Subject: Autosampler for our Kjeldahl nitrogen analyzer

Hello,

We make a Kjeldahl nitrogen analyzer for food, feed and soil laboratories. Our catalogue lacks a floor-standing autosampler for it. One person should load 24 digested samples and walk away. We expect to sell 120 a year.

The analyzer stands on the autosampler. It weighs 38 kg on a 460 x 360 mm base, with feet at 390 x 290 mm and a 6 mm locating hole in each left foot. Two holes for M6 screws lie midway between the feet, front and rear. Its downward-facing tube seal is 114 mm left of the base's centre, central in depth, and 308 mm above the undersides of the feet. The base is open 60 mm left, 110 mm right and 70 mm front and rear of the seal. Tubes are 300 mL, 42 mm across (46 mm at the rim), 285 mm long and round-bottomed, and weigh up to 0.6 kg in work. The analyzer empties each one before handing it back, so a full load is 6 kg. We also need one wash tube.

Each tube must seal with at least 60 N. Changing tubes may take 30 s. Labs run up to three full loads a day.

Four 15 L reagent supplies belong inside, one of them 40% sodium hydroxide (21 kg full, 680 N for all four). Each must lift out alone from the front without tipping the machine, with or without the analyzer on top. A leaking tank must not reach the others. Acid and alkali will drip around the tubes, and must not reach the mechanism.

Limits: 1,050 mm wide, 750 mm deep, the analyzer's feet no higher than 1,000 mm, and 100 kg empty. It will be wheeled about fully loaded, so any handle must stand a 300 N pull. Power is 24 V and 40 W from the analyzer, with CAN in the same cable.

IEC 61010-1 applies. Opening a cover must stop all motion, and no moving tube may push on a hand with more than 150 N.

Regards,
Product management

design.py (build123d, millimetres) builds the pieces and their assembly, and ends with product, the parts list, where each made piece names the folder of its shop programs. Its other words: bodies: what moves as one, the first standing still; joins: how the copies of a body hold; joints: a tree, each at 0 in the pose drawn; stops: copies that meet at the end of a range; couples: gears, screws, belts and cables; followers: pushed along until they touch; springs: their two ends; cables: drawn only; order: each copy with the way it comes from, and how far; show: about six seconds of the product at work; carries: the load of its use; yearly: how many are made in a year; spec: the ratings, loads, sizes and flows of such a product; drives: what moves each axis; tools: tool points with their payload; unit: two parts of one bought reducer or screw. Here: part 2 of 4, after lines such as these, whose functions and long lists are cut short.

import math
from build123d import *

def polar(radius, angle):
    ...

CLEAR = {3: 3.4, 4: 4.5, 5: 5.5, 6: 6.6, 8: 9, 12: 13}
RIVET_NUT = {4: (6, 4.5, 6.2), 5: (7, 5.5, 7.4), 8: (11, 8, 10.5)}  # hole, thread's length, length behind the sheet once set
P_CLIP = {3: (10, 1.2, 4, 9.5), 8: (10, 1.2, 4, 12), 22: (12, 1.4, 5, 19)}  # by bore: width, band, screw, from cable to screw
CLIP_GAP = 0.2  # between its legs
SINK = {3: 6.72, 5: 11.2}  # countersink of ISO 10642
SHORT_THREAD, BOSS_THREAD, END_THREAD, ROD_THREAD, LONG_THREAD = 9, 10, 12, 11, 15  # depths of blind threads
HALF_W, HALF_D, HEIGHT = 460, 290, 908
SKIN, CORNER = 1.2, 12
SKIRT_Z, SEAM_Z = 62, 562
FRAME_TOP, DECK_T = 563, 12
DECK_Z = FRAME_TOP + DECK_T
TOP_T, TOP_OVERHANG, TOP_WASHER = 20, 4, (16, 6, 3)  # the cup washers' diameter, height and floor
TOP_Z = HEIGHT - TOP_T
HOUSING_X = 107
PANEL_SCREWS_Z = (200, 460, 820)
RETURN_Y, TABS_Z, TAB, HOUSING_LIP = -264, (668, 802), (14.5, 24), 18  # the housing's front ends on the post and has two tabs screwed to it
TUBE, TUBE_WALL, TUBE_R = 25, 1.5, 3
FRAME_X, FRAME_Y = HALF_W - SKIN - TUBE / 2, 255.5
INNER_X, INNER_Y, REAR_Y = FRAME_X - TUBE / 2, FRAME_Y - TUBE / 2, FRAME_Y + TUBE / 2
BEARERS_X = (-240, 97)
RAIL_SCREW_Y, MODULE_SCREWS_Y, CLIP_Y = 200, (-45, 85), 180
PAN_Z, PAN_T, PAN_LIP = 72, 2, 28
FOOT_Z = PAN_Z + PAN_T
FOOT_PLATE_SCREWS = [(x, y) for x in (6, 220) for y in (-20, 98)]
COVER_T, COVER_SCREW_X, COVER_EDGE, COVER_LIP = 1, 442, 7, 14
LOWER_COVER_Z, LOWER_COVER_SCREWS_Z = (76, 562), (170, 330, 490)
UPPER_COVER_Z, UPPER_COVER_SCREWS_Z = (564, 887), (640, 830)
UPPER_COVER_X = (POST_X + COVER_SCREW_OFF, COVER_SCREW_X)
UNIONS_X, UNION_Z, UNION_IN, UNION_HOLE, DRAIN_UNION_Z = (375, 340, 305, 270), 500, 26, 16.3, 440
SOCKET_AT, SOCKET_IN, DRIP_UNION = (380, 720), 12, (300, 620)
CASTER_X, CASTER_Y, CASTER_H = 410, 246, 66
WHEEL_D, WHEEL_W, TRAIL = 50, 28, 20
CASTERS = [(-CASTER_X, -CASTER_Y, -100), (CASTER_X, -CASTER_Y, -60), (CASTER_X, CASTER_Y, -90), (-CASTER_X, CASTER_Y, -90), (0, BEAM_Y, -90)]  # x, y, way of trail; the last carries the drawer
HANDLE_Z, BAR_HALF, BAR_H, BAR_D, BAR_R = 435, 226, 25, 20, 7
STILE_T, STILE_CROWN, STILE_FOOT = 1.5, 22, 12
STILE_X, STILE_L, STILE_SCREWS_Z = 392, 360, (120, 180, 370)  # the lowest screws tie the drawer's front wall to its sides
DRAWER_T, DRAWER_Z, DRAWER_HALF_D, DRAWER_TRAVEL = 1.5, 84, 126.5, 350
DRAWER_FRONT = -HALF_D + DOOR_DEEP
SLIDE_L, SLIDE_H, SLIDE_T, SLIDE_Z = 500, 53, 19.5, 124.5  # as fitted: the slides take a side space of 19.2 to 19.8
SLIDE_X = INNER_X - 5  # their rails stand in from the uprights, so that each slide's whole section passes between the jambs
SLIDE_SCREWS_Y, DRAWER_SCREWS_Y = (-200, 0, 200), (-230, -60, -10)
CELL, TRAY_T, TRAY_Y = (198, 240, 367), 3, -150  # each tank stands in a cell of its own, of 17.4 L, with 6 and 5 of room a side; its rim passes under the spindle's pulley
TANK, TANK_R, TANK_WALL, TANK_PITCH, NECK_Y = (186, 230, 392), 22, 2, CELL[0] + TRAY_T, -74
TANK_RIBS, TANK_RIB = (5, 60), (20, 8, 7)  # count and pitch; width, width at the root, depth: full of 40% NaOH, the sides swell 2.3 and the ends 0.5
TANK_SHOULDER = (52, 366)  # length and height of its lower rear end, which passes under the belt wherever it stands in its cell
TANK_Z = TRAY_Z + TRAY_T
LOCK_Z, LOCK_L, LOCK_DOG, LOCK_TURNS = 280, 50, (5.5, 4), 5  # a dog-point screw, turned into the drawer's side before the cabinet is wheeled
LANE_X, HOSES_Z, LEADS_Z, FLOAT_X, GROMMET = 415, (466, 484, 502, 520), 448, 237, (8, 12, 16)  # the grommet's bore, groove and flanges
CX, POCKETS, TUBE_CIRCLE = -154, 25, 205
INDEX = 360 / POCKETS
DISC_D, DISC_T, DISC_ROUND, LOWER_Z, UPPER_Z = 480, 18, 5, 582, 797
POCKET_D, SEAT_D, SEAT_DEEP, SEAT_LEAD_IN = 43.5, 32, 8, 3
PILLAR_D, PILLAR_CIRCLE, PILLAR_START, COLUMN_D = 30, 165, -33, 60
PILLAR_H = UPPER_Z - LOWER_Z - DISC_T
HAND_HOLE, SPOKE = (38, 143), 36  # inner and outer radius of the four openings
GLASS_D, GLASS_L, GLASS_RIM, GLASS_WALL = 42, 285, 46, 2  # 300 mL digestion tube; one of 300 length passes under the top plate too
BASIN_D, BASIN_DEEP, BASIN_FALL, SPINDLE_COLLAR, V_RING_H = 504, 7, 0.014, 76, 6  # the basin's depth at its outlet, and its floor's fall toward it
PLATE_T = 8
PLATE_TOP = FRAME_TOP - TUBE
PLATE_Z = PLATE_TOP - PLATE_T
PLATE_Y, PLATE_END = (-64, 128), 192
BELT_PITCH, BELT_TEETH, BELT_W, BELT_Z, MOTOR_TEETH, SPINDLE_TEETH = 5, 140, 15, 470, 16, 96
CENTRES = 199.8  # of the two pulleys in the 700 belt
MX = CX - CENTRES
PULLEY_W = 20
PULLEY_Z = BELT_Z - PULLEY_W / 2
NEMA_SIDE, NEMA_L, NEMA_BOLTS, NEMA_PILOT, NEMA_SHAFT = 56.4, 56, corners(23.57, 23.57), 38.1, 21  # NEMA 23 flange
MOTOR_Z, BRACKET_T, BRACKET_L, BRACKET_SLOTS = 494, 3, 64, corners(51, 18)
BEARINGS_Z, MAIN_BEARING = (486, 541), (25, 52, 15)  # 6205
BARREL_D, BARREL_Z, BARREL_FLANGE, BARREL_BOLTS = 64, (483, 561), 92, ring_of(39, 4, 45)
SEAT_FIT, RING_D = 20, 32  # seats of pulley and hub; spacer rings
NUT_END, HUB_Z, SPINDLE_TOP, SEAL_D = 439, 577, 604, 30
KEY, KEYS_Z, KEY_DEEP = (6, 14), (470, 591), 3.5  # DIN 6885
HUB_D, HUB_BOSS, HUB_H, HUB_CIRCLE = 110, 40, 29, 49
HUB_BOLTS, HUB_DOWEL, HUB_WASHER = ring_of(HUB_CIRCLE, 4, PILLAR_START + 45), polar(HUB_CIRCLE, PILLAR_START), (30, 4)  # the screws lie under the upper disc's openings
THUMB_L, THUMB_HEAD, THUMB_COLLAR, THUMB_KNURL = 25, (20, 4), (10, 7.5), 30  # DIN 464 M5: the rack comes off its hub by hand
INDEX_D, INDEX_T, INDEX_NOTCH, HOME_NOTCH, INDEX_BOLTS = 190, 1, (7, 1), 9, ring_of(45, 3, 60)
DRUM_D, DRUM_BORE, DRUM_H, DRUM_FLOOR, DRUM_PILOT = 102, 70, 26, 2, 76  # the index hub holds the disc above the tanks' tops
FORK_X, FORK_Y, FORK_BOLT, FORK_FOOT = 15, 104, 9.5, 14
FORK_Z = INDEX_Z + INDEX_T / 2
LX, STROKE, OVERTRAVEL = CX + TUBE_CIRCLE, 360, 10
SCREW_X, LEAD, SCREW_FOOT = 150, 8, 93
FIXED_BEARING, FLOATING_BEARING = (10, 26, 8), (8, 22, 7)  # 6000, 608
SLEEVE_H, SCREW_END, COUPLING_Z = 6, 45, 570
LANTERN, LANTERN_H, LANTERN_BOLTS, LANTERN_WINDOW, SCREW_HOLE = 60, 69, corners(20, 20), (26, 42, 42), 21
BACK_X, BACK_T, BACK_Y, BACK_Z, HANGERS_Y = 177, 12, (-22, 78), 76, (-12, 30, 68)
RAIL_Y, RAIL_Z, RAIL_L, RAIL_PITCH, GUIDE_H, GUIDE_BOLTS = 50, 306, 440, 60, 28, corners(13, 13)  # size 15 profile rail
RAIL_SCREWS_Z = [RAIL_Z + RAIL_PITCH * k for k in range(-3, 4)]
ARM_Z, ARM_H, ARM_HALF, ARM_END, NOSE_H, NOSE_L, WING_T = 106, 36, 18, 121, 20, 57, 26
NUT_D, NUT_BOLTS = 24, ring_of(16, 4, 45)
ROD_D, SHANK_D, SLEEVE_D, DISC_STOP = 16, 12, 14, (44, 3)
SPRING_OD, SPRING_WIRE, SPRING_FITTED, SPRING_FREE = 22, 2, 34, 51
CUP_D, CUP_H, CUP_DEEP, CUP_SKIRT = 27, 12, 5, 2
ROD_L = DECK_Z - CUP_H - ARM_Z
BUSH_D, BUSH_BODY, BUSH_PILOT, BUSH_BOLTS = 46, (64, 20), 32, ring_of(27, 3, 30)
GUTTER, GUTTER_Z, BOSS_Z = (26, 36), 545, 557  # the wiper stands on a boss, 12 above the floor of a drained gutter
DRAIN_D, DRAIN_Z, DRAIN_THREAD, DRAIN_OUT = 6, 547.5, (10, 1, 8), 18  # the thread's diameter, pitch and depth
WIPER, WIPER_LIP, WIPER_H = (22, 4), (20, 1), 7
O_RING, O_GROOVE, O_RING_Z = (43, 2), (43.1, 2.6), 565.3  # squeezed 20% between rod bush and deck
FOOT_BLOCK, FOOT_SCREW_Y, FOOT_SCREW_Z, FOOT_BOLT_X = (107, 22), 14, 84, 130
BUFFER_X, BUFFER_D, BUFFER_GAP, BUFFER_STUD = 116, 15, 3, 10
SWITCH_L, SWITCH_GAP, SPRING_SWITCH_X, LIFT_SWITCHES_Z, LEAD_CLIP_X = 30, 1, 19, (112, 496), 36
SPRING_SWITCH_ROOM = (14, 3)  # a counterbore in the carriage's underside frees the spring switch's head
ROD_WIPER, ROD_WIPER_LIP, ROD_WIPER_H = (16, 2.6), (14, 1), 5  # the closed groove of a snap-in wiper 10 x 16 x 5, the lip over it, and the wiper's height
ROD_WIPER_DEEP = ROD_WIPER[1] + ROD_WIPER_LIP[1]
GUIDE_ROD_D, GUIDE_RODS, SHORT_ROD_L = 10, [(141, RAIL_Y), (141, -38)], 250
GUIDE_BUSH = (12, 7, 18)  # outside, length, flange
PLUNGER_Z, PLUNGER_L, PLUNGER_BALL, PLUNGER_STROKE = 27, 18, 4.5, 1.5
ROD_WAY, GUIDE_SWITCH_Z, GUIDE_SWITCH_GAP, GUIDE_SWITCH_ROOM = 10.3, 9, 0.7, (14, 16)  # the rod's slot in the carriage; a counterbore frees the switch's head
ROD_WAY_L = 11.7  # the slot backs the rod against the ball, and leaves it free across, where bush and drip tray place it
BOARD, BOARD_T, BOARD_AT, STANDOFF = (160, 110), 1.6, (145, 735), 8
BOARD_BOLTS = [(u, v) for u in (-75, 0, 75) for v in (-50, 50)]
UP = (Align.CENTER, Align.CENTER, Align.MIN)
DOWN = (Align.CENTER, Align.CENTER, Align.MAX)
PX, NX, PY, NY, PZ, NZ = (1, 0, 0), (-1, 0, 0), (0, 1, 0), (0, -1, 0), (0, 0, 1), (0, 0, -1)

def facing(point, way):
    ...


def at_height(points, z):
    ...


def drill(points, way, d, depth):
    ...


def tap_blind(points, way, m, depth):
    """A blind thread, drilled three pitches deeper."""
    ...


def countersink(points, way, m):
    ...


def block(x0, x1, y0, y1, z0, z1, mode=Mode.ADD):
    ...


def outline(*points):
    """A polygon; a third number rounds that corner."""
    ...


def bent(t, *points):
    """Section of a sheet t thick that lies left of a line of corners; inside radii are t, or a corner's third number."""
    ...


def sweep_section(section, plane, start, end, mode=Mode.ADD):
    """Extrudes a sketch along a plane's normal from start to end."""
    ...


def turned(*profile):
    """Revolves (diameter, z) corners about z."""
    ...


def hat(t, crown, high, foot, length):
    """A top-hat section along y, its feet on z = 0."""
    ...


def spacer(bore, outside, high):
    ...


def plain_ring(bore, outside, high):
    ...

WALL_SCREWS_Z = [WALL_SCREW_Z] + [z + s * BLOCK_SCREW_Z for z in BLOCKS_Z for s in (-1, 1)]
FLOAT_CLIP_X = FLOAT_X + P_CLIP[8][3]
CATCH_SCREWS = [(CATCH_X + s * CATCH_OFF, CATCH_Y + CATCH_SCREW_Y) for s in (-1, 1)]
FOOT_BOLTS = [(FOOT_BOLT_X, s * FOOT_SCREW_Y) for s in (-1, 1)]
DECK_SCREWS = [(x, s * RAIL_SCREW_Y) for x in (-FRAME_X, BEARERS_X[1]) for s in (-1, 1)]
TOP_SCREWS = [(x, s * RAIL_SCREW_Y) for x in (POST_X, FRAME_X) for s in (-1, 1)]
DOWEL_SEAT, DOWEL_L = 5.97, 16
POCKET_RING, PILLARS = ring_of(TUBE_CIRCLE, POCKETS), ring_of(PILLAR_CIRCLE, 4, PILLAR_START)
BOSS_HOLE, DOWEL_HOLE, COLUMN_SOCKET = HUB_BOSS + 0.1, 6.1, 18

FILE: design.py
def make_lower_disc():
    with BuildPart() as part:
        Cylinder(DISC_D / 2, DISC_T, align=UP)
        chamfer(part.edges().sort_by(Axis.Z)[-1], 2)
        drill(at_height(POCKET_RING, 0), PZ, SEAT_D, DISC_T)
        with Locations(*at_height(POCKET_RING, DISC_T)):
            Cone(SEAT_D / 2, SEAT_D / 2 + SEAT_DEEP, SEAT_DEEP, align=DOWN, mode=Mode.SUBTRACT)
        with Locations(*at_height(POCKET_RING, 0)):  # lead-ins for the cup
            Cone(SEAT_D / 2 + SEAT_LEAD_IN, SEAT_D / 2, SEAT_LEAD_IN, align=UP, mode=Mode.SUBTRACT)
        drill([(0, 0, 0)], PZ, BOSS_HOLE, DISC_T)
        drill([(*HUB_DOWEL, 0)], PZ, DOWEL_HOLE, DISC_T)
        drill(at_height(HUB_BOLTS, 0), PZ, CLEAR[5], DISC_T)
        drill(at_height(PILLARS, 0), PZ, CLEAR[6], DISC_T)
    return part.part


def hand_holes():
    with BuildSketch() as shape:
        Circle(HAND_HOLE[1])
        Circle(HAND_HOLE[0], mode=Mode.SUBTRACT)
        for turn in (PILLAR_START, PILLAR_START + 90):
            Rectangle(DISC_D, SPOKE, rotation=turn, mode=Mode.SUBTRACT)
        fillet(shape.vertices(), 12)
    return shape.sketch


def make_upper_disc():
    with BuildPart() as part:
        Cylinder(DISC_D / 2, DISC_T, align=UP)
        fillet(part.edges().filter_by(GeomType.CIRCLE), DISC_ROUND)
        drill(at_height(POCKET_RING, 0), PZ, POCKET_D, DISC_T)
        with Locations(*at_height(POCKET_RING, DISC_T)):  # lead-ins for the tube that comes back down
            Cone(POCKET_D / 2, POCKET_D / 2 + 2, 2, align=DOWN, mode=Mode.SUBTRACT)
        extrude(hand_holes(), amount=DISC_T, dir=PZ, mode=Mode.SUBTRACT)
        drill(at_height([(0, 0), *PILLARS], 0), PZ, CLEAR[6], DISC_T)
    return part.part


def make_pillar():
    with BuildPart() as part:
        Cylinder(PILLAR_D / 2, PILLAR_H, align=UP)
        chamfer(part.edges().filter_by(GeomType.CIRCLE), 0.5)
        tap_blind([(0, 0, 0)], PZ, 6, LONG_THREAD)
        tap_blind([(0, 0, PILLAR_H)], NZ, 6, LONG_THREAD)
    return part.part


def make_column():
    with BuildPart() as part:
        turned((0, COLUMN_SOCKET), (BOSS_HOLE, COLUMN_SOCKET), (BOSS_HOLE, 1), (BOSS_HOLE + 2, 0), (COLUMN_D - 1, 0), (COLUMN_D, 0.5), (COLUMN_D, PILLAR_H - 0.5), (COLUMN_D - 1, PILLAR_H), (0, PILLAR_H))
        tap_blind([(0, 0, PILLAR_H)], NZ, 6, LONG_THREAD)
    return part.part


# Carousel drive

MODULE_SCREWS = [(x, y) for x in BEARERS_X for y in MODULE_SCREWS_Y]
BRACKET_SCREWS = [(MX + along, across) for across, along in BRACKET_SLOTS]
BARREL_SCREWS = [(CX + x, y) for x, y in BARREL_BOLTS]
FORK_SCREWS = [(CX + s * FORK_X, FORK_Y + FORK_FOOT) for s in (-1, 1)]
BUSH_SCREWS = [(LX + x, y) for x, y in BUSH_BOLTS]
LANTERN_SCREWS = [(SCREW_X + x, y) for x, y in LANTERN_BOLTS]
HANGERS = [(BACK_X + BACK_T / 2, y) for y in HANGERS_Y]
PLATE_BORES = [(CX, BARREL_D), (LX, BUSH_PILOT), (SCREW_X, SCREW_HOLE)]
PLATE_TAPPED = {6: BARREL_SCREWS, 5: BRACKET_SCREWS + MODULE_SCREWS, 4: [*FORK_SCREWS, *BUSH_SCREWS, (BUFFER_X, 0)]}


def plate_outline():
    x0, (y0, y1), notch = MX - BRACKET_L / 2, PLATE_Y, NEMA_SIDE / 2 + 6
    return outline((x0, y0, 4), (PLATE_END, y0, 4), (PLATE_END, y1, 4), (BEARERS_X[0] - 20, y1, 4), (BEARERS_X[0] - 20, -y0, 10), (x0, -y0, 4),
                   (x0, notch, 4), (MX + notch + 6, notch, 8), (MX + notch + 6, -notch, 8), (x0, -notch, 4))


def make_drive_plate():
    with BuildPart() as part:
        extrude(plate_outline(), amount=PLATE_T, dir=PZ)
        for x, d in PLATE_BORES:
            drill([(x, 0, 0)], PZ, d, PLATE_T)
            with Locations((x, 0, PLATE_T)):
                Cone(d / 2, d / 2 + 0.5, 0.5, align=DOWN, mode=Mode.SUBTRACT)
        drill(at_height(GUIDE_RODS[:1], 0), PZ, GUIDE_BUSH[0], PLATE_T)
        drill(at_height(LANTERN_SCREWS + HANGERS, 0), PZ, CLEAR[5], PLATE_T)
        countersink(at_height(HANGERS, PLATE_T), NZ, 5)
        for m, points in PLATE_TAPPED.items():
            drill(at_height(points, 0), PZ, m, PLATE_T)
    return part.part


BRACKET_H = PLATE_Z - MOTOR_Z + BRACKET_T


def make_motor_bracket():
    with BuildPart() as part:
        hat(BRACKET_T, 72, BRACKET_H, 26, BRACKET_L)
        drill([(0, 0, BRACKET_H)], NZ, NEMA_PILOT + 0.3, BRACKET_T)
        drill(at_height(NEMA_BOLTS, BRACKET_H), NZ, CLEAR[5], BRACKET_T)
        with BuildSketch():
            with Locations(*BRACKET_SLOTS):  # they set the belt's tension
                SlotOverall(15, CLEAR[5], rotation=90)
        extrude(amount=BRACKET_T, mode=Mode.SUBTRACT)
    return part.part


CLIP_Z = BEARINGS_Z[1] + MAIN_BEARING[2]
CLIP_GROOVE = (55, 2.15)  # DIN 472, 52 x 2


def make_spindle_housing():
    d, bore, (low, high), seat, clip = BARREL_D - 0.1, MAIN_BEARING[1], (z - PLATE_TOP for z in BARREL_Z), BEARINGS_Z[0] - PLATE_TOP, CLIP_Z - PLATE_TOP
    with BuildPart() as part:
        turned((bore - 6, low), (d - 2, low), (d, low + 1), (d, 0), (BARREL_FLANGE, 0), (BARREL_FLANGE, PLATE_T), (BARREL_D, PLATE_T), (BARREL_D, high), (bore + 2, high), (bore, high - 1),
               (bore, clip + CLIP_GROOVE[1]), (CLIP_GROOVE[0], clip + CLIP_GROOVE[1]), (CLIP_GROOVE[0], clip), (bore, clip), (bore, seat), (bore - 6, seat))
        drill(at_height(BARREL_BOLTS, 0), PZ, CLEAR[6], PLATE_T)
    return part.part


SPINDLE_THREAD = (16, 1.5, 19)  # diameter, pitch, length


def make_spindle():
    seat, journal, m = SEAT_FIT - 0.02, MAIN_BEARING[0] + 0.01, SPINDLE_THREAD[0]  # h6 and k6
    run, step, collar, clip, hub, top = SPINDLE_THREAD[2], PULLEY_Z + 1 - NUT_END, BARREL_Z[0] - NUT_END, CLIP_Z - NUT_END, HUB_Z - NUT_END, SPINDLE_TOP - NUT_END
    with BuildPart() as part:
        turned((0, 0), (m - 2, 0), (m, 1), (m, run), (m - 2.4, run), (m - 2.4, step), (seat - 1, step), (seat, step + 0.5), (seat, collar), (journal - 1.5, collar), (journal, collar + 1.5),
               (journal, clip), (SEAL_D, clip), (SEAL_D, hub - 1), (SEAL_D - 1, hub), (seat, hub), (seat, top - 1), (seat - 2, top), (0, top))
        with BuildSketch(Plane.YZ.offset(SEAT_FIT / 2 - KEY_DEEP)):
            with Locations(*[(0, z - NUT_END) for z in KEYS_Z]):
                SlotOverall(KEY[1], KEY[0], rotation=90)
        extrude(amount=KEY[0], mode=Mode.SUBTRACT)
        tap_blind([(0, 0, top)], NZ, 6, END_THREAD)
    return part.part


SPACER_H = BEARINGS_Z[1] - BEARINGS_Z[0] - MAIN_BEARING[2]


def make_inner_spacer():
    return spacer(MAIN_BEARING[0] + 0.2, RING_D, SPACER_H)


def make_outer_spacer():
    return spacer(MAIN_BEARING[1] - 6, MAIN_BEARING[1] - 0.2, SPACER_H)


def make_pulley_spacer():
    return spacer(MAIN_BEARING[0] + 0.2, RING_D, BEARINGS_Z[0] - PULLEY_Z - PULLEY_W)


HUB_T, KEYWAY_TO = LOWER_Z - HUB_Z, SEAT_FIT / 2 + 2.8


def make_hub():
    """It overhangs the basin's collar, and lies wholly above the basin's rim."""
    with BuildPart() as part:
        turned((SEAT_FIT + 1, 0), (HUB_D, 0), (HUB_D, HUB_T), (HUB_BOSS, HUB_T), (HUB_BOSS, HUB_H - 1), (HUB_BOSS - 2, HUB_H), (SEAT_FIT, HUB_H), (SEAT_FIT, 0.5))
        block(0, KEYWAY_TO, -KEY[0] / 2, KEY[0] / 2, 0, HUB_H, Mode.SUBTRACT)
        drill(at_height(HUB_BOLTS, HUB_T), NZ, 5, HUB_T)
        drill([(*HUB_DOWEL, HUB_T)], NZ, DOWEL_SEAT, HUB_T)
    return part.part


def make_hub_washer():
    return plain_ring(CLEAR[6], *HUB_WASHER)


def make_index_hub():
    top = DRUM_H + INDEX_T
    with BuildPart() as part:
        turned((RING_D + 0.1, 0), (DRUM_D, 0), (DRUM_D, DRUM_H), (DRUM_PILOT, DRUM_H), (DRUM_PILOT, top), (DRUM_BORE, top), (DRUM_BORE, DRUM_FLOOR), (RING_D + 0.1, DRUM_FLOOR))
        drill(at_height(INDEX_BOLTS, 0), PZ, CLEAR[4], DRUM_H)
    return part.part


def make_index_disc():
    deep, wide = INDEX_NOTCH
    fork = math.degrees(math.acos(FORK_X / (INDEX_D / 2 - deep / 2)))
    with BuildPart() as part:
        with BuildSketch():
            Circle(INDEX_D / 2)
            Circle(DRUM_PILOT / 2 + 0.15, mode=Mode.SUBTRACT)
            with Locations(*INDEX_BOLTS):
                Circle(CLEAR[4] / 2, mode=Mode.SUBTRACT)
            with PolarLocations(INDEX_D / 2, POCKETS, fork):  # a notch for each pocket
                Rectangle(2 * deep, wide, mode=Mode.SUBTRACT)
            with PolarLocations(INDEX_D / 2, 1, fork + INDEX), Locations((0, -wide / 2)):  # one is wider and lights the home fork too
                Rectangle(2 * deep, HOME_NOTCH, align=(Align.CENTER, Align.MIN), mode=Mode.SUBTRACT)
        extrude(amount=INDEX_T)
    return part.part


FORK_HOLES = [(s * FORK_X, 0, FORK_Z - PLATE_Z + k * FORK_BOLT) for s in (-1, 1) for k in (-1, 1)]


def make_fork_bracket():
    with BuildPart() as part:
        sweep_section(bent(PAN_T, (FORK_FOOT + 9, 0), (0, 0), (0, FORK_Z - PLATE_Z - 2 * FORK_BOLT)), Plane.YZ, -FORK_X - 10, FORK_X + 10)
        drill([(s * FORK_X, FORK_FOOT, 0) for s in (-1, 1)], NZ, CLEAR[4], PAN_T)
        drill(FORK_HOLES, PY, CLEAR[3], PAN_T)
    return part.part


# Tube lift

BACK_H = PLATE_Z - BACK_Z
BACK_TAPPED = [(0, RAIL_Y, z - BACK_Z) for z in RAIL_SCREWS_Z] + [(0, P_CLIP[3][3], RAIL_Z - BACK_Z)]  # the rail's screws, and a clip's


def make_lift_plate():
    with BuildPart() as part:
        block(0, BACK_T, *BACK_Y, 0, BACK_H)
        drill(BACK_TAPPED, PX, 4, BACK_T)
        drill([(0, 0, z - BACK_Z) for z in LIFT_SWITCHES_Z], PX, 8, BACK_T)
        drill([(0, s * FOOT_SCREW_Y, FOOT_SCREW_Z - BACK_Z) for s in (-1, 1)], PX, CLEAR[5], BACK_T)
        tap_blind([(BACK_T / 2, y, BACK_H) for y in HANGERS_Y], NZ, 5, LONG_THREAD)
    return part.part


LANTERN_SEAT = 2 * FIXED_BEARING[2]
LANTERN_FLOOR, PILOT_BORE = LANTERN_SEAT + 4, NEMA_PILOT + 0.1


def lantern_window():
    """The key reaches the coupling and the lock nut through here; it is fitted facing the rear cover."""
    wide, high, middle = LANTERN_WINDOW
    with BuildSketch(Plane.XZ) as shape:
        with Locations((0, middle)):
            RectangleRounded(wide, high, 7)
    return shape.sketch


def make_lantern():
    with BuildPart() as part:
        Box(LANTERN, LANTERN, LANTERN_H, align=UP)
        drill([(0, 0, 0)], PZ, SCREW_HOLE, LANTERN_H)
        drill([(0, 0, 0)], PZ, FIXED_BEARING[1], LANTERN_SEAT)
        Cone(FIXED_BEARING[1] / 2 + 0.5, FIXED_BEARING[1] / 2, 0.5, align=UP, mode=Mode.SUBTRACT)
        drill([(0, 0, LANTERN_FLOOR)], PZ, PILOT_BORE, LANTERN_H)
        extrude(lantern_window(), amount=LANTERN, dir=NY, mode=Mode.SUBTRACT)
        tap_blind(at_height(LANTERN_BOLTS, 0), PZ, 5, BOSS_THREAD)
        tap_blind(at_height(NEMA_BOLTS, LANTERN_H), NZ, 5, BOSS_THREAD)
    return part.part


def make_screw_sleeve():
    return spacer(FIXED_BEARING[0] + 0.1, FIXED_BEARING[0] + 4, SLEEVE_H)


NUT_X, NUT_BORE = SCREW_X - LX, NUT_D + 0.5  # the nut finds the screw's line before its screws are drawn up
WING_X = BACK_X - GUIDE_H - LX
WING_HOLES = [(WING_X - WING_T, RAIL_Y + y, ARM_H / 2 + z) for y, z in GUIDE_BOLTS]
NUT_HOLES = [(NUT_X + x, y) for x, y in NUT_BOLTS]
LEAD_CLIP_HOLES = [(LEAD_CLIP_X, ARM_HALF, NOSE_H / 2), (WING_X - WING_T / 2, RAIL_Y + ARM_HALF, ARM_H / 2)]
ROD_WAY_AT = (GUIDE_RODS[0][0] - LX, RAIL_Y, 0)
PLUNGER_HOLE, GUIDE_SWITCH_HOLE = ((WING_X - WING_T, RAIL_Y, z) for z in (PLUNGER_Z, GUIDE_SWITCH_Z))


def carriage_outline():
    a, end = ARM_HALF, RAIL_Y + ARM_HALF
    return outline((-a, -a, 12), (ARM_END, -a, 3), (ARM_END, a, 3), (WING_X, a, 9), (WING_X, end), (WING_X - WING_T, end), (WING_X - WING_T, a, 9), (-a, a, 12))


def rod_way():
    with BuildSketch() as shape:
        with Locations(ROD_WAY_AT):
            SlotOverall(ROD_WAY_L, ROD_WAY, rotation=90)
    return shape.sketch


def make_carriage():
    with BuildPart() as part:
        extrude(carriage_outline(), amount=ARM_H, dir=PZ)
        block(-ARM_HALF, NOSE_L, -ARM_HALF, ARM_HALF, NOSE_H, ARM_H, Mode.SUBTRACT)
        for x, d, top in ((0, SLEEVE_D, NOSE_H), (NUT_X, NUT_BORE, ARM_H)):
            drill([(x, 0, 0)], PZ, d, ARM_H)
            with Locations((x, 0, top)):
                Cone(d / 2, d / 2 + 0.5, 0.5, align=DOWN, mode=Mode.SUBTRACT)
        drill([(SPRING_SWITCH_X, 0, 0)], PZ, 8, NOSE_H)
        drill([(SPRING_SWITCH_X, 0, 0)], PZ, *SPRING_SWITCH_ROOM)
        tap_blind(at_height(NUT_HOLES, ARM_H), NZ, 4, END_THREAD)
        drill(WING_HOLES, PX, CLEAR[4], WING_T)
        extrude(rod_way(), amount=ARM_H, dir=PZ, mode=Mode.SUBTRACT)
        drill([PLUNGER_HOLE, GUIDE_SWITCH_HOLE], PX, 8, WING_T)
        drill([(WING_X, RAIL_Y, GUIDE_SWITCH_Z)], NX, *GUIDE_SWITCH_ROOM)
        tap_blind(LEAD_CLIP_HOLES, NY, 4, SHORT_THREAD)
    return part.part


FOOT_H, FOOT_SEAT, FOOT_ROOM = SCREW_FOOT - PAN_Z, FLOATING_BEARING[2] + 0.4, (18, 12)  # the bearing floats 0.4 above its shoulder
FOOT_END_HOLES = [(BACK_X - SCREW_X, s * FOOT_SCREW_Y, FOOT_SCREW_Z - PAN_Z) for s in (-1, 1)]
FOOT_UNDER_HOLES = [(x - SCREW_X, y, 0) for x, y in FOOT_BOLTS]


def make_foot_block():
    x0, half = FOOT_BLOCK
    with BuildPart() as part:
        block(x0 - SCREW_X, BACK_X - SCREW_X, -half, half, 0, FOOT_H)
        drill([(0, 0, FOOT_H)], NZ, FLOATING_BEARING[1], FOOT_SEAT)
        drill([(0, 0, FOOT_H)], NZ, *FOOT_ROOM)
        with Locations((0, 0, FOOT_H)):
            Cone(FLOATING_BEARING[1] / 2, FLOATING_BEARING[1] / 2 + 0.5, 0.5, align=DOWN, mode=Mode.SUBTRACT)
        tap_blind([(BUFFER_X - SCREW_X, 0, FOOT_H)], NZ, 4, END_THREAD)
        tap_blind(FOOT_END_HOLES, NX, 5, BOSS_THREAD)
        tap_blind(FOOT_UNDER_HOLES, PZ, 5, BOSS_THREAD)
    return part.part


def make_push_rod():
    shank, shoulder = SHANK_D - 0.05, NOSE_H + OVERTRAVEL
    with BuildPart() as part:
        turned((0, 0), (shank - 1, 0), (shank, 0.5), (shank, shoulder), (ROD_D, shoulder), (ROD_D, ROD_L - 1), (ROD_D - 1, ROD_L), (0, ROD_L))
        tap_blind([(0, 0, 0)], PZ, 6, END_THREAD)
        tap_blind([(0, 0, ROD_L)], NZ, 5, ROD_THREAD)
    return part.part


def make_stop_disc():
    return plain_ring(CLEAR[6], *DISC_STOP)


def make_seal_spring():
    return plain_ring(SPRING_OD - 2 * SPRING_WIRE, SPRING_OD, SPRING_FITTED)


def make_cup():
    """Its skirt sheds drips past the rod bush's boss."""
    floor = CUP_H - CUP_DEEP
    with BuildPart() as part:
        turned((CLEAR[5], 0), (CUP_D - 4, 0), (CUP_D - 4, -CUP_SKIRT), (CUP_D, -CUP_SKIRT), (CUP_D, CUP_H - 0.5), (CUP_D - 1, CUP_H), (CUP_D - 3, CUP_H), (SINK[5], floor), (CLEAR[5], floor - (SINK[5] - CLEAR[5]) / 2))
    return part.part


DRAIN_PORT, DRAIN_DEEP = (0, BUSH_BODY[0] / 2, DRAIN_Z - PLATE_TOP), (BUSH_BODY[0] - GUTTER[1]) / 2 + 1


def make_rod_bush(gutter=True):
    """Its pilot has play: it is screwed down with the carriage at the top, where the rod centres it."""
    bore, pilot, (body, thick), (m, pitch, deep) = ROD_D + 0.2, BUSH_PILOT - 0.6, BUSH_BODY, DRAIN_THREAD
    top, boss, floor = (z - PLATE_TOP for z in (DECK_Z - BASIN_DEEP, BOSS_Z, GUTTER_Z))
    lip, (low, high) = boss - WIPER_LIP[1], (O_RING_Z - PLATE_TOP + s * O_GROOVE[1] / 2 for s in (-1, 1))
    with BuildPart() as part:
        turned((bore + 2, -2), (pilot - 1, -2), (pilot, -1.5), (pilot, 0), (body, 0), (body, thick), (BUSH_D, thick), (BUSH_D, low), (O_GROOVE[0], low), (O_GROOVE[0], high), (BUSH_D, high),
               (BUSH_D, top - 0.5), (BUSH_D - 1, top), (GUTTER[1], top), (GUTTER[1], boss),
               (WIPER_LIP[0], boss), (WIPER_LIP[0], lip), (WIPER[0], lip), (WIPER[0], lip - WIPER[1]), (bore, lip - WIPER[1]), (bore, -1))
        if gutter:  # milled after turning
            with Locations((0, 0, floor)):
                add(plain_ring(*GUTTER, boss - floor), mode=Mode.SUBTRACT)
        drill(at_height(BUSH_BOLTS, 0), PZ, CLEAR[4], thick)
        for d, depth in ((m, deep), (m - pitch, deep + 2 * pitch), (DRAIN_D, DRAIN_DEEP)):
            drill([DRAIN_PORT], NY, d, depth)
    return part.part


def make_control_board():
    with BuildPart() as part:
        with BuildSketch():
            Rectangle(*BOARD)
            with Locations(*BOARD_BOLTS):
                Circle(1.6, mode=Mode.SUBTRACT)
        extrude(amount=BOARD_T)
    return part.part


# Standard parts

def screw(kind, m, length):
    """ISO 4762 cap, ISO 7380 button, ISO 10642 countersunk or ISO 4026 set screw."""
    head, high, key = {"ISO4762": {4: (7, 4, 3), 5: (8.5, 5, 4), 6: (10, 6, 5)}, "ISO7380": {3: (5.7, 1.65, 2), 4: (7.6, 2.2, 2.5), 5: (9.5, 2.75, 3), 6: (10.5, 3.3, 4)},
                       "ISO10642": {3: (SINK[3], 0, 2), 5: (SINK[5], 0, 3)}, "ISO4026": {4: (4, 0, 2), 6: (6, 0, 3)}}[kind][m]
    top = {"ISO4762": [(head, 0), (head, high - 0.1 * m), (head - 0.2 * m, high)], "ISO7380": [(head, 0), (head, 0.15 * high), (0.85 * head, 0.55 * high), (0.5 * head, high)],
           "ISO10642": [(head, 0)], "ISO4026": []}[kind]
    neck = (m, (m - head) / 2 if kind == "ISO10642" else 0)
    with BuildPart() as part:
        turned((0, -length), (0.76 * m, -length), (m, 0.12 * m - length), neck, *top, (0, high))
        with BuildSketch(Plane.XY.offset(high)):
            RegularPolygon(key / 2, 6, major_radius=False)
        extrude(amount=-0.4 * m, mode=Mode.SUBTRACT)
    return part.part


def nut(m, flats, high, insert=0):
    """A hexagon nut; a self-locking one has a collar for its nylon insert."""
    with BuildPart() as part:
        with BuildSketch():
            RegularPolygon(flats / 2, 6, major_radius=False)
        extrude(amount=high)
        Cylinder(0.45 * flats, high + insert, align=UP)
        drill([(0, 0, 0)], PZ, m, high + insert)
    return part.part


def rivet_nut(m, wall):
    """As set: the head flush with z = 0, the neck folded to a collar behind the wall."""
    hole, threaded, behind = RIVET_NUT[m]
    end, fold, neck = -wall - behind, -wall - 1.2, m + 0.6
    with BuildPart() as part:
        turned((neck, 0), (hole + 1, 0), (hole, -0.5), (hole, -wall), (1.35 * hole, -wall), (1.35 * hole, fold), (hole - 0.1, fold), (hole - 0.1, end), (m, end), (m, end + threaded), (neck, end + threaded))
    return part.part


def inner_ring(bore, outside, wide):
    return plain_ring(bore, bore + 0.32 * (outside - bore), wide)


def outer_ring(bore, outside, wide):
    return plain_ring(bore + 0.32 * (outside - bore) + 0.2, outside, wide)


def circlip(inside, outside, thick):
    with BuildPart() as part:
        add(plain_ring(inside, outside, thick))
        block(-0.12 * inside, 0.12 * inside, 0, outside, 0, thick, Mode.SUBTRACT)
    return part.part


def make_o_ring():
    with BuildPart() as part:
        Torus(sum(O_RING) / 2, O_RING[1] / 2)
    return part.part


def make_wiper():
    bore, (outside, high) = ROD_D - 0.4, WIPER
    with BuildPart() as part:
        turned((bore, 0), (outside + 0.5, 0), (outside + 0.5, high), (WIPER_LIP[0] - 0.4, high), (WIPER_LIP[0] - 0.4, high + WIPER_LIP[1]), (bore + 1.4, WIPER_H), (bore, WIPER_H))
    return part.part

def make_guide_wiper():
    bore, neck, (outside, high) = GUIDE_ROD_D - 0.4, ROD_WIPER_LIP[0] - 0.4, ROD_WIPER
    with BuildPart() as part:
        turned((bore + 2, 0), (outside + 0.2, 0), (outside + 0.2, high), (neck, high), (neck, ROD_WIPER_DEEP), (bore + 1.2, ROD_WIPER_H), (bore, ROD_WIPER_H), (bore, ROD_WIPER_H - 1), (bore + 2, high))
    return part.part


def make_rack_screw():
    """DIN 464 knurled thumb screw."""
    (head, thick), (collar, high) = THUMB_HEAD, THUMB_COLLAR
    with BuildPart() as part:
        turned((0, -THUMB_L), (4, -THUMB_L), (5, 0.5 - THUMB_L), (5, 0), (collar, 0), (collar, high), (head, high), (head, high + thick), (0, high + thick))
        with Locations((0, 0, high)), PolarLocations(head / 2, THUMB_KNURL):
            Box(0.8, 0.8, thick, rotation=(0, 0, 45), align=UP, mode=Mode.SUBTRACT)
    return part.part


def make_plunger_body():
    """M8 ball plunger, its nose on z = 0."""
    room = PLUNGER_BALL + 0.1
    with BuildPart() as part:
        turned((0, -PLUNGER_L), (6.8, -PLUNGER_L), (8, 0.6 - PLUNGER_L), (8, -0.6), (6.8, 0), (room - 0.15, 0), (room - 0.15, -0.25), (room, -0.25), (room, -11), (0, -11))
        with BuildSketch(Plane.XY.offset(-PLUNGER_L)):
            RegularPolygon(2, 6, major_radius=False)
        extrude(amount=3.2, mode=Mode.SUBTRACT)
    return part.part


def make_plunger_ball():
    with BuildPart() as part:
        with Locations((0, 0, PLUNGER_STROKE - PLUNGER_BALL / 2)):
            Sphere(PLUNGER_BALL / 2)
    return part.part


def make_guide_bush():
    outside, length, flange = GUIDE_BUSH
    with BuildPart() as part:
        turned((GUIDE_ROD_D + 0.1, 1), (flange, 1), (flange, 0), (outside + 0.04, 0), (outside + 0.04, 1 - length), (GUIDE_ROD_D + 0.1, 1 - length))
    return part.part


def make_top_washer():
    d, high, floor = TOP_WASHER
    with BuildPart() as part:
        turned((CLEAR[5], 0), (d, 0), (d, high, 1), (10, high), (10, floor), (CLEAR[5], floor))
    return part.part


def make_lock_screw():
    """ISO 4028 set screw with a dog point."""
    d, long = LOCK_DOG
    with BuildPart() as part:
        turned((0, -LOCK_L), (d, -LOCK_L), (d, long - LOCK_L), (8, long - LOCK_L), (8, -0.6), (6.8, 0), (0, 0))
        with BuildSketch():
            RegularPolygon(2, 6, major_radius=False)
        extrude(amount=-5, mode=Mode.SUBTRACT)
    return part.part


def make_key():
    with BuildPart() as part:
        with BuildSketch(Plane.YZ):
            SlotOverall(KEY[1], KEY[0], rotation=90)
        extrude(amount=KEY[0])
    return part.part


def make_dowel():
    with BuildPart() as part:
        turned((0, 0), (4.8, 0), (6, 0.6), (6, DOWEL_L - 0.6), (4.8, DOWEL_L), (0, DOWEL_L))
    return part.part


def make_digestion_tube():
    r, rim = GLASS_D / 2, GLASS_RIM / 2
    with BuildPart() as part:
        with BuildSketch(Plane.XZ):
            for wall, mode in ((0, Mode.ADD), (GLASS_WALL, Mode.SUBTRACT)):
                with BuildLine():
                    CenterArc((0, r), r - wall, -90, 90)
                    Polyline((r - wall, r), (r - wall, GLASS_L - 22), (rim - wall, GLASS_L - 3), (rim - wall, GLASS_L), (0, GLASS_L), (0, wall))
                make_face(mode=mode)
        revolve(axis=Axis.Z)
    return part.part



def motor_body():
    """NEMA 23 stepper: the flange's face on z = 0, the body below, the leads at -y."""
    with BuildPart() as part:
        Box(NEMA_SIDE, NEMA_SIDE, NEMA_L, align=DOWN)
        chamfer(part.edges().filter_by(Axis.Z), 4)
        for turn in (45, 135, 225, 315):  # room for the screws' heads behind the flange
            with Locations(Rot(0, 0, turn) * Pos(math.hypot(*NEMA_BOLTS[0]), 0, -5)):
                Cylinder(4.8, NEMA_L, align=DOWN, mode=Mode.SUBTRACT)
                Box(NEMA_SIDE, 9.6, NEMA_L, align=(Align.MIN, Align.CENTER, Align.MAX), mode=Mode.SUBTRACT)
        Cylinder(NEMA_PILOT / 2, 1.6, align=UP)
        drill([(0, 0, 1.6)], NZ, 8.2, NEMA_L - 4)
        drill(at_height(NEMA_BOLTS, 0), NZ, 5.1, 5)
    return part.part


def make_motor_shaft():
    with BuildPart() as part:
        turned((0, 6 - NEMA_L), (8, 6 - NEMA_L), (8, NEMA_SHAFT - 0.5), (7, NEMA_SHAFT), (0, NEMA_SHAFT))
        block(-4, 4, 3.5, 4, NEMA_SHAFT - 15, NEMA_SHAFT, Mode.SUBTRACT)
    return part.part


def make_lift_brake():
    with BuildPart() as part:
        turned((0, 0), (54, 0), (54, -34), (50, -36), (0, -36))
    return part.part


def pulley_teeth(teeth, wide):
    """The toothed body of an HTD 5M pulley, from z = 0 up."""
    r = teeth * BELT_PITCH / (2 * math.pi) - 0.572
    with BuildPart() as part:
        with BuildSketch():
            Circle(r)
            with PolarLocations(r, teeth):
                add(outline((0.3, 1.85), (-1.2, 1.5), (-2.16, 0.7), (-2.16, -0.7), (-1.2, -1.5), (0.3, -1.85)), mode=Mode.SUBTRACT)
        extrude(amount=wide)
    return part.part


def make_motor_pulley():
    with BuildPart() as part:
        Cylinder(8.5, 8, align=UP)
        with Locations((0, 0, 8), (0, 0, 26.5)):
            Cylinder(14, 1.5, align=UP)
        with Locations((0, 0, 9.5)):
            add(pulley_teeth(MOTOR_TEETH, 17))
        drill([(0, 0, 0)], PZ, 8, 28)
        drill([(0, 0, 4)], PY, 4, 9)
    return part.part


def make_spindle_pulley():
    with BuildPart() as part:
        add(pulley_teeth(SPINDLE_TEETH, PULLEY_W))
        drill([(0, 0, 0)], PZ, SEAT_FIT, PULLEY_W)
        block(0, KEYWAY_TO, -KEY[0] / 2, KEY[0] / 2, 0, PULLEY_W, Mode.SUBTRACT)
        drill(at_height(INDEX_BOLTS, PULLEY_W), NZ, 4, 10)
    return part.part


def make_belt():
    """The motor's pulley turns about the origin, the spindle's about x = CENTRES."""
    r1, r2 = (n * BELT_PITCH / (2 * math.pi) for n in (MOTOR_TEETH, SPINDLE_TEETH))
    lean = math.asin((r2 - r1) / CENTRES)
    wrap, run = r2 * (math.pi / 2 + lean), CENTRES * math.cos(lean)

    def point(s, out):  # s along the pitch line from the large pulley's far side, out from that line
        if s < wrap:
            return CENTRES + (r2 + out) * math.cos(s / r2), (r2 + out) * math.sin(s / r2)
        if s < wrap + run:
            x, y = point(wrap - 1e-9, out)
            return x - (s - wrap) * math.cos(lean), y - (s - wrap) * math.sin(lean)
        turn = math.pi - (BELT_TEETH * BELT_PITCH / 2 - s) / r1
        return (r1 + out) * math.cos(turn), (r1 + out) * math.sin(turn)

    tooth = [(-1.75, -0.5), (-1.3, -1.6), (-0.55, -2.5), (0.55, -2.5), (1.3, -1.6), (1.75, -0.5)]
    half = [point(s, out) for k in range(BELT_TEETH // 2 + 1) for along, out in tooth if 0 < (s := k * BELT_PITCH + along) < BELT_TEETH * BELT_PITCH / 2]
    back = 1.17
    (ax, ay), (bx, by) = point(wrap, back), point(wrap + run - 1e-9, back)
    with BuildPart() as part:
        with BuildSketch():
            with BuildLine():
                ThreePointArc((ax, -ay), (CENTRES + r2 + back, 0), (ax, ay))
                Line((ax, ay), (bx, by))
                ThreePointArc((bx, by), (-r1 - back, 0), (bx, -by))
                Line((bx, -by), (ax, -ay))
            make_face()
            Polygon(*half, *[(x, -y) for x, y in half[::-1]], align=None, mode=Mode.SUBTRACT)
        extrude(amount=BELT_W / 2, both=True)
    return part.part


def make_v_ring():
    with BuildPart() as part:
        turned((SEAL_D - 1, V_RING_H), (SEAL_D + 6, V_RING_H), (SEAL_D + 8, 2.5), (SEAL_D + 4, 2), (SEAL_D + 10, 0), (SEAL_D + 7, 0), (SEAL_D - 1, 1.5))
    return part.part


def make_optical_fork():
    with BuildPart() as part:
        block(-3.5, 3.5, -3, 0, -13, 13)
        block(-3.5, 3.5, -16, 0, -6.4, 6.4)
        block(-3.5, 3.5, -16, -7, -2.5, 2.5, Mode.SUBTRACT)
        drill([(0, 0, s * FORK_BOLT) for s in (-1, 1)], NY, 3.2, 3)
    return part.part


def barrel(m, length):
    """A threaded sensor, its face on z = 0."""
    with BuildPart() as part:
        turned((0, 0), (m - 1, 0), (m, 0.5), (m, length - 2), (m - 2, length), (0, length))
    return part.part


def make_lead_screw():
    """The shoulder that meets the fixed bearings lies on z = 0."""
    foot, wide, low, high = SCREW_FOOT - PLATE_TOP, FLOATING_BEARING[2], FLOATING_BEARING[0] + 0.005, FIXED_BEARING[0] + 0.005  # journals k5
    with BuildPart() as part:
        turned((0, foot - 10), (7, foot - 10), (low, foot - 9.5), (low, foot - wide - 0.9), (7.6, foot - wide - 0.9), (7.6, foot - wide), (low, foot - wide), (low, foot), (12, foot), (12, 0),
               (high, 0), (high, LANTERN_SEAT), (10, LANTERN_SEAT + 1), (10, SCREW_END - 15), (8, SCREW_END - 15), (8, SCREW_END - 0.5), (7, SCREW_END), (0, SCREW_END))
        block(-4, 4, -4, -3.5, SCREW_END - 13, SCREW_END, Mode.SUBTRACT)
    return part.part


def make_lead_nut():
    with BuildPart() as part:
        Cylinder(20, 10, align=UP)
        Box(30, 40, 10, align=UP, mode=Mode.INTERSECT)
        Cylinder(NUT_D / 2, 30, align=DOWN)
        drill([(0, 0, 10)], NZ, 12, 40)
        drill(at_height(NUT_BOLTS, 0), PZ, CLEAR[4], 10)
    return part.part


COUPLING_SCREWS_Z = (6, 24)


def make_coupling():
    with BuildPart() as part:
        turned((8, 0), (25, 0), (25, 11), (23, 11), (23, 19), (25, 19), (25, 30), (8, 30))
        drill([(0, 0, z) for z in COUPLING_SCREWS_Z], NY, 4, 13)
    return part.part


def rail_section(play):
    half = [(7.5 + play, -play), (7.5 + play, 7), (5.5 + play, 9), (5.5 + play, 10), (7.5 + play, 12), (7.5 + play, 15 + play)]
    return outline(*[(-h, w) for w, h in half], *[(-h, -w) for w, h in half[::-1]])


def make_guide_rail():
    """Its underside lies on x = 0; it runs along z."""
    holes = [(-15, 0, z - RAIL_Z) for z in RAIL_SCREWS_Z]
    with BuildPart() as part:
        sweep_section(rail_section(0), Plane.XY, -RAIL_L / 2, RAIL_L / 2)
        drill(holes, PX, CLEAR[4], 15)
        drill(holes, PX, 7.5, 5.3)
    return part.part


def make_guide_block():
    with BuildPart() as part:
        block(-GUIDE_H, -4.3, -17, 17, -19.7, 19.7)
        block(1 - GUIDE_H, -4.3, -16.5, 16.5, -30.7, 30.7)
        sweep_section(rail_section(0.04), Plane.XY, -31, 31, Mode.SUBTRACT)
        drill([(-GUIDE_H, y, z) for y, z in GUIDE_BOLTS], PX, 4, 5)
    return part.part


def make_rod_collar():
    with BuildPart() as part:
        add(plain_ring(ROD_D, 28, 12))
        drill([(0, 0, 6)], NY, 6, 14)
    return part.part


def studded(d, high, m, stud):
    """A rubber buffer or a pot magnet on z = 0, its stud below."""
    with BuildPart() as part:
        turned((0, -stud), (m, -stud), (m, 0), (d, 0), (d, high - 0.5), (d - 1, high), (0, high))
    return part.part


def make_caster_head():
    with BuildPart() as part:
        turned((0, 15), (10, 15), (12, 14), (12, 0), (40, 0), (44, -2), (44, -5), (12, -5), (12, -7.7), (20, -7.7), (20, -10), (0, -10))
    return part.part


AXLE_Z = WHEEL_D / 2 - CASTER_H


def caster_fork(brake):
    gap, sheet, top = WHEEL_W / 2 + 1, 2.5, -5.1
    with BuildPart() as part:
        with BuildSketch(Plane.XY.offset(top)):
            Circle(22)
            with Locations((8, 0)):
                Rectangle(44, 2 * (gap + sheet))
            Circle(6.05, mode=Mode.SUBTRACT)
        extrude(amount=-sheet)
        for start in (-gap - sheet, gap):
            sweep_section(outline((-14, top - sheet), (TRAIL - 6, AXLE_Z - 9, 6), (TRAIL + 10, AXLE_Z - 9, 6), (TRAIL + 10, top - sheet)), Plane.XZ, start, start + sheet)
        with Locations(facing((TRAIL, 0, AXLE_Z), PY)):
            Cylinder(4, 2 * gap)
            for s in (-1, 1):  # the axle's head and nut
                with Locations((0, 0, s * (gap + sheet + 2))):
                    Cylinder(6.5, 4)
        if brake:  # a rocking pedal on the axle presses the wheel's side
            sweep_section(outline((TRAIL - 22, AXLE_Z + 16), (TRAIL - 8, AXLE_Z - 7), (TRAIL + 24, AXLE_Z - 2), (TRAIL + 24, AXLE_Z + 3), (TRAIL, AXLE_Z + 16)), Plane.XZ, -gap - 2 * sheet - 4, -gap - sheet - 4)
            block(TRAIL - 22, TRAIL - 4, gap + sheet + 4, gap + 24, AXLE_Z + 14, AXLE_Z + 16)
            block(TRAIL + 6, TRAIL + 24, gap + sheet + 4, gap + 28, AXLE_Z, AXLE_Z + 2)
    return part.part


def make_caster_wheel():
    with BuildPart() as part:
        Cylinder(WHEEL_D / 2, WHEEL_W)
        fillet(part.edges().filter_by(GeomType.CIRCLE), 5)
        Cylinder(8, WHEEL_W + 1.8)
        Cylinder(4.05, 2 * WHEEL_W, mode=Mode.SUBTRACT)
    return part.part


SLIDE_FRONT = -REAR_Y
SLIDE_CABINET_HOLES = [(0, y - SLIDE_FRONT, 0) for y in SLIDE_SCREWS_Y]
SLIDE_DRAWER_HOLES = [(-SLIDE_T, y - SLIDE_FRONT, 0) for y in DRAWER_SCREWS_Y]


def mirrored(*half):
    return outline(*half, *[(x, -z) for x, z in half[::-1]])


def make_slide_channel():
    """The cabinet's member: its back on x = 0, its front end on y = 0."""
    h, stop = SLIDE_H / 2, SLIDE_L - 8 - DRAWER_TRAVEL
    with BuildPart() as part:
        sweep_section(mirrored((0, h), (-15, h), (-15, 19), (-13, 19), (-13, h - 2), (-7, h - 2), (-7, 19), (-2, 19)), Plane.XZ, -SLIDE_L, 0)
        block(-13, 0, SLIDE_L - 4, SLIDE_L, -19, 19)  # the stop at the back
        block(-10, 0, stop - 4, stop, -14, -8)  # the stop at full travel
        block(-10, 0, stop - 4, stop, 8, 14)
        with Locations(*[facing(p, NX) for p in SLIDE_CABINET_HOLES]):
            Cylinder(5, 7, align=UP)
        drill(SLIDE_CABINET_HOLES, NX, 5, 7)
    return part.part


def make_slide_runner():
    h, end = SLIDE_H / 2 - 2.04, SLIDE_L - 4
    with BuildPart() as part:
        sweep_section(mirrored((-SLIDE_T, 18), (-12.96, 18), (-12.96, h), (-7.04, h), (-7.04, 16), (2 - SLIDE_T, 16)), Plane.XZ, -end, 0)
        block(-SLIDE_T, -3, end - 4, end, -14, -8)
        block(-SLIDE_T, -3, end - 4, end, 8, 14)
        with Locations(*[facing(p, PX) for p in SLIDE_DRAWER_HOLES]):
            Cylinder(5, 7, align=UP)
        drill(SLIDE_DRAWER_HOLES, PX, 5, 7)
    return part.part


NECK_D, NECK_H, TANK_GRIP = 50, 18, (-36, 42, 24)


def tank_skin(inset):
    """The can's outside, or its inside at an inset of one wall."""
    (wide, deep, high), (count, pitch), (mouth, root, sunk), (shoulder, low) = TANK, TANK_RIBS, TANK_RIB, TANK_SHOULDER
    x, flank = wide / 2 - inset, inset / 2
    with BuildPart() as rib:
        with BuildSketch() as plan:
            RectangleRounded(wide - 2 * inset, deep - 2 * inset, TANK_R - inset)
        section = [(1, mouth / 2), (0, mouth / 2), (-sunk, root / 2)]
        groove = outline(*[(x + out, z + flank) for out, z in section], *[(x + out, -z - flank) for out, z in section[::-1]])
        sweep(Plane.XZ * groove, path=plan.wire())
    with BuildPart() as part:
        for short, top in ((0, low), (shoulder, high)):
            with BuildPart() as box:
                with BuildSketch(Plane.XY.offset(inset)), Locations((0, -short / 2)):
                    RectangleRounded(wide - 2 * inset, deep - short - 2 * inset, TANK_R - inset)
                extrude(amount=top - 2 * inset)
                fillet(box.faces().filter_by(Axis.Z).edges(), 12 - inset)
        with Locations(*[(0, 0, pitch * (k + 1)) for k in range(count)]):
            add(rib.part, mode=Mode.SUBTRACT)
    return part.part


def make_tank():
    high, (front, rear, rise) = TANK[2], TANK_GRIP
    with BuildPart() as part:
        add(tank_skin(0))
        add(tank_skin(TANK_WALL), mode=Mode.SUBTRACT)
        with Locations((0, NECK_Y, high)):
            Cylinder(NECK_D / 2, NECK_H, align=UP)
        drill([(0, NECK_Y, high + NECK_H)], NZ, NECK_D - 6, NECK_H + TANK_WALL)
        sweep_section(bent(8, (front, high), (front, high + rise), (rear, high + rise), (rear, high)), Plane.YZ, -11, 11)  # carrying grip
    return part.part


PIPE_X, PORT, PORT_H, HOSE_OUT = 13, (14, 1.5, 10), 16, (20, 27)  # the thread's diameter, pitch and length; the outlet's reach and height
STEM_X, STEM, STEM_H, LEAD_OUT = -8, (8, 1, 6), 12, (18, 22.5)


def make_tank_cap():
    """Screw cap with dip pipe, vent and float switch; the neck's rim meets it on z = 0. Hose and lead come off it before it is turned."""
    deep = TANK[2] + NECK_H - 12
    with BuildPart() as part:
        turned((0, 0), (NECK_D, 0), (NECK_D, -15), (NECK_D + 8, -15), (NECK_D + 8, 2), (NECK_D + 4, 4), (0, 4))
        with Locations((PIPE_X, 0, 0)):
            Cylinder(PORT[0] / 2, PORT_H, align=UP)
            Cylinder(4, deep, align=DOWN)
        with Locations((STEM_X, 0, 0)):
            Cylinder(STEM[0] / 2, STEM_H, align=UP)
            Cylinder(3, deep - 28, align=DOWN)
        with Locations((STEM_X, 0, 60 - deep)):
            Cylinder(11, 24)
        drill([(PIPE_X, 0, PORT_H)], NZ, 6, deep + PORT_H)
        drill([(0, 15, 4)], NZ, 2, 4)
    return part.part


def elbow(port, seat, nut_d, body_d, outlet_d, outlet):
    """An angled plug under a captive nut; heights count from the neck's rim, and its outlet points to -y."""
    (m, _, grip), (reach, high) = port, outlet
    top = high + outlet_d / 2 + 1
    with BuildPart() as part:
        turned((m, seat - grip), (nut_d, seat - grip), (nut_d, seat + 2), (body_d, seat + 2), (body_d, top - 1), (body_d - 2, top), (0, top), (0, seat), (m, seat))
        with Locations(facing((0, 0, high), NY)):
            Cylinder(outlet_d / 2, reach, align=UP)
    return part.part


def make_hose_coupling():
    reach, high = HOSE_OUT
    with BuildPart() as part:
        add(elbow(PORT, PORT_H, 19, 15, 13, HOSE_OUT))
        drill([(0, 0, PORT_H)], PZ, 5, high - PORT_H + 3.5)
        drill([(0, -reach, high)], PY, 6, reach)
        drill([(0, -reach, high)], PY, 8, 12)
    return part.part


def make_float_plug():
    return elbow(STEM, STEM_H, 10, 9, 7, LEAD_OUT)


def make_drain_fitting():
    """The mouth of its port lies on z = 0."""
    m, _, deep = DRAIN_THREAD
    with BuildPart() as part:
        turned((DRAIN_D, 2 - deep), (m, 2 - deep), (m, 1), (13, 1), (13, DRAIN_OUT), (8, DRAIN_OUT), (8, 6), (DRAIN_D, 6))
        with Locations((0, 0, 1)):
            add(nut(m, 14, 4))
    return part.part


def make_hose_union():
    with BuildPart() as part:
        turned((8, 12), (13, 12), (13, 4), (16, 4), (16, 6 - UNION_IN), (13, 6 - UNION_IN), (13, -UNION_IN), (8, -UNION_IN), (8, 16 - UNION_IN), (6, 16 - UNION_IN), (6, -4), (8, -4))
        add(nut(16, 19, 4))
    return part.part


def make_supply_socket():
    with BuildPart() as part:
        turned((0, 2), (13.2, 2), (13.2, 11.5), (16, 11.5), (16, 0), (19, 0), (19, -2.5), (16, -2.5), (16, -7.5), (0, -7.5))
        with Locations((0, 0, -SOCKET_IN)), PolarLocations(3.8, 4, 45):
            Cylinder(0.75, 21, align=UP)
    return part.part


def make_grommet():
    bore, groove, flange = GROMMET
    low, high = -COVER_T - 2, 2
    with BuildPart() as part:
        turned((bore, low), (groove, low), (flange, -COVER_T), (groove, -COVER_T), (groove, 0), (flange, 0), (groove, high), (bore, high))
    return part.part


def clip_rise(bore):
    """From a P-clip's seat to its cable's middle."""
    return bore / 2 + P_CLIP[bore][1]


def p_clip(bore):
    """Its lower leg lies on z = 0; the cable runs along y above x = 0, and the screw is at +x."""
    wide, band, m, off = P_CLIP[bore]
    r, bend, end, loop, upper = bore / 2 + band / 2, 1 + band / 2, off + wide / 2, clip_rise(bore), 1.5 * band + CLIP_GAP
    fall = math.degrees(math.asin((loop - upper - bend) / (r + bend)))
    knee = polar(r + bend, fall)[0]
    with BuildPart() as part:
        with BuildLine(Plane.XZ) as path:
            Line((end, band / 2), (0, band / 2))
            CenterArc((0, loop), r, -90, -270 - fall)
            CenterArc((knee, upper + bend), bend, 180 - fall, 90 + fall)
            Line((knee, upper), (end, upper))
        with BuildSketch(Plane((end, 0, band / 2), x_dir=PY, z_dir=NX)):
            Rectangle(wide, band)
        sweep(path=path.line)
        drill([(off, 0, 0)], PZ, {4: 4.4, 5: 5.3}[m], 5)
        fillet(part.edges().filter_by(Axis.Z).group_by(Axis.X)[-1], 0.4 * wide)
    return part.part


# Where things stand
FLIP = Rot(180, 0, 0)
DOOR_BACK = SKIN - HALF_D
LIFT_MOTOR_Z = PLATE_TOP + LANTERN_H
MOTOR_PULLEY_Z = BELT_Z + 18
COLLAR_Z = ARM_Z + NOSE_H + SPRING_FITTED
CAP_Y, CAP_Z = TRAY_Y + NECK_Y, TANK_Z + TANK[2] + NECK_H
BOARD_X = HOUSING_X + STANDOFF
COVER_Y = REAR_Y + COVER_T
CASTER_PLACES = [Pos(x, y, CASTER_H) * Rot(0, 0, turn) for x, y, turn in CASTERS]
HANDLE_ENDS = [Pos(BAR_HALF, -HALF_D, HANDLE_Z), Pos(-BAR_HALF, -HALF_D, HANDLE_Z) * Rot(0, 180, 0)]
SLIDE_PLACES = [Pos(SLIDE_X, SLIDE_FRONT, SLIDE_Z), Pos(-SLIDE_X, SLIDE_FRONT, SLIDE_Z) * Rot(0, 180, 0)]
PLUNGER_AT = (GUIDE_RODS[0][0] - ROD_WAY / 2, RAIL_Y, ARM_Z + PLUNGER_Z)
GUIDE_SWITCH_AT = (GUIDE_RODS[0][0] - GUIDE_ROD_D / 2 - GUIDE_SWITCH_GAP, RAIL_Y, ARM_Z + GUIDE_SWITCH_Z)
WASH_POCKET = 6
HALF_TURN = Rot(0, 0, 180)
SIDES = (-1, 1)
PAIR = list(enumerate(SIDES, 1))

# P-clips: the screw's place, the way out of the face, the way to the cable
CLIPS = {"Loom clip": (22, [((x, CLIP_Y, PLATE_TOP), NZ, PY) for x in BEARERS_X]),
         "Float clip": (8, [((FLOAT_CLIP_X, INNER_Y, FRAME_TOP - TUBE / 2), NY, NX)]),
         "Lead clip": (3, [*[((LX + x, y, ARM_Z + z), PY, NX) for x, y, z in LEAD_CLIP_HOLES], ((BACK_X + BACK_T, P_CLIP[3][3], RAIL_Z), PX, NY)])}

# Rivet nuts: thread, wall, and for each its host, its place and the way out of the face
RIVET_NUTS = {
    "Skin nut": (4, TUBE_WALL, [
        *[(f"Short upright-{k}", (SKIN - HALF_W, s * FRAME_Y, z), NX) for k, s in PAIR for z in PANEL_SCREWS_Z if z < SEAM_Z],
        *[(f"Tall upright-{k}", (HALF_W - SKIN, s * FRAME_Y, z), PX) for k, s in PAIR for z in PANEL_SCREWS_Z],
        *[(f"Housing post-{k}", (HOUSING_X + SKIN, s * FRAME_Y, z), NX) for k, s in PAIR for z in WALL_SCREWS_Z],
        *[("Short upright-2", (-COVER_SCREW_X, REAR_Y, z), PY) for z in LOWER_COVER_SCREWS_Z],
        *[("Tall upright-2", (COVER_SCREW_X, REAR_Y, z), PY) for z in LOWER_COVER_SCREWS_Z + UPPER_COVER_SCREWS_Z],
        *[("Housing post-2", (UPPER_COVER_X[0], REAR_Y, z), PY) for z in UPPER_COVER_SCREWS_Z],
        ("Cross rail-2", (FLOAT_CLIP_X, INNER_Y, FRAME_TOP - TUBE / 2), NY),
        *[("Housing post-1", (HOUSING_X + SKIN, -FRAME_Y, z), NX) for z in TABS_Z]]),
    "Lock nut": (8, TUBE_WALL, [("Tall upright-1", (HALF_W - SKIN, -FRAME_Y, LOCK_Z), PX)]),
    "Rail nut": (5, TUBE_WALL, [
        *[(f"Side rail-{k}", p, PZ) for k, p in zip((1, 1, 3, 3, 4, 4, 5, 5), at_height(DECK_SCREWS, FRAME_TOP) + at_height(TOP_SCREWS, TOP_Z))],
        *[(f"Side rail-{k}", (x, CLIP_Y, PLATE_TOP), NZ) for k, x in enumerate(BEARERS_X, 2)]]),
    "Pan nut": (5, PAN_T, [*[("Base pan-1", p, NZ) for p in at_height(FOOT_PLATE_SCREWS, PAN_Z)], *[("Base pan-1", p, PZ) for p in at_height(CATCH_SCREWS, FOOT_Z)]]),
    "Stile nut": (5, STILE_T, [(f"Stile-{k}", (s * STILE_X, DRAWER_FRONT, z), PY) for k, s in PAIR for z in STILE_SCREWS_Z]),
}

if __name__ == "__main__":
    def screws(kind, m, length, points, head):
        """Copies of a screw whose heads lie toward head."""
        one = screw(kind, m, length)
        return [facing(p, head) * one for p in points]

    def many(shape, places):
        return [(p if isinstance(p, Location) else Pos(*p)) * shape for p in places]

    def set_nuts(name):
        m, wall, places = RIVET_NUTS[name]
        return many(rivet_nut(m, wall), [facing(p, out) for _, p, out in places])
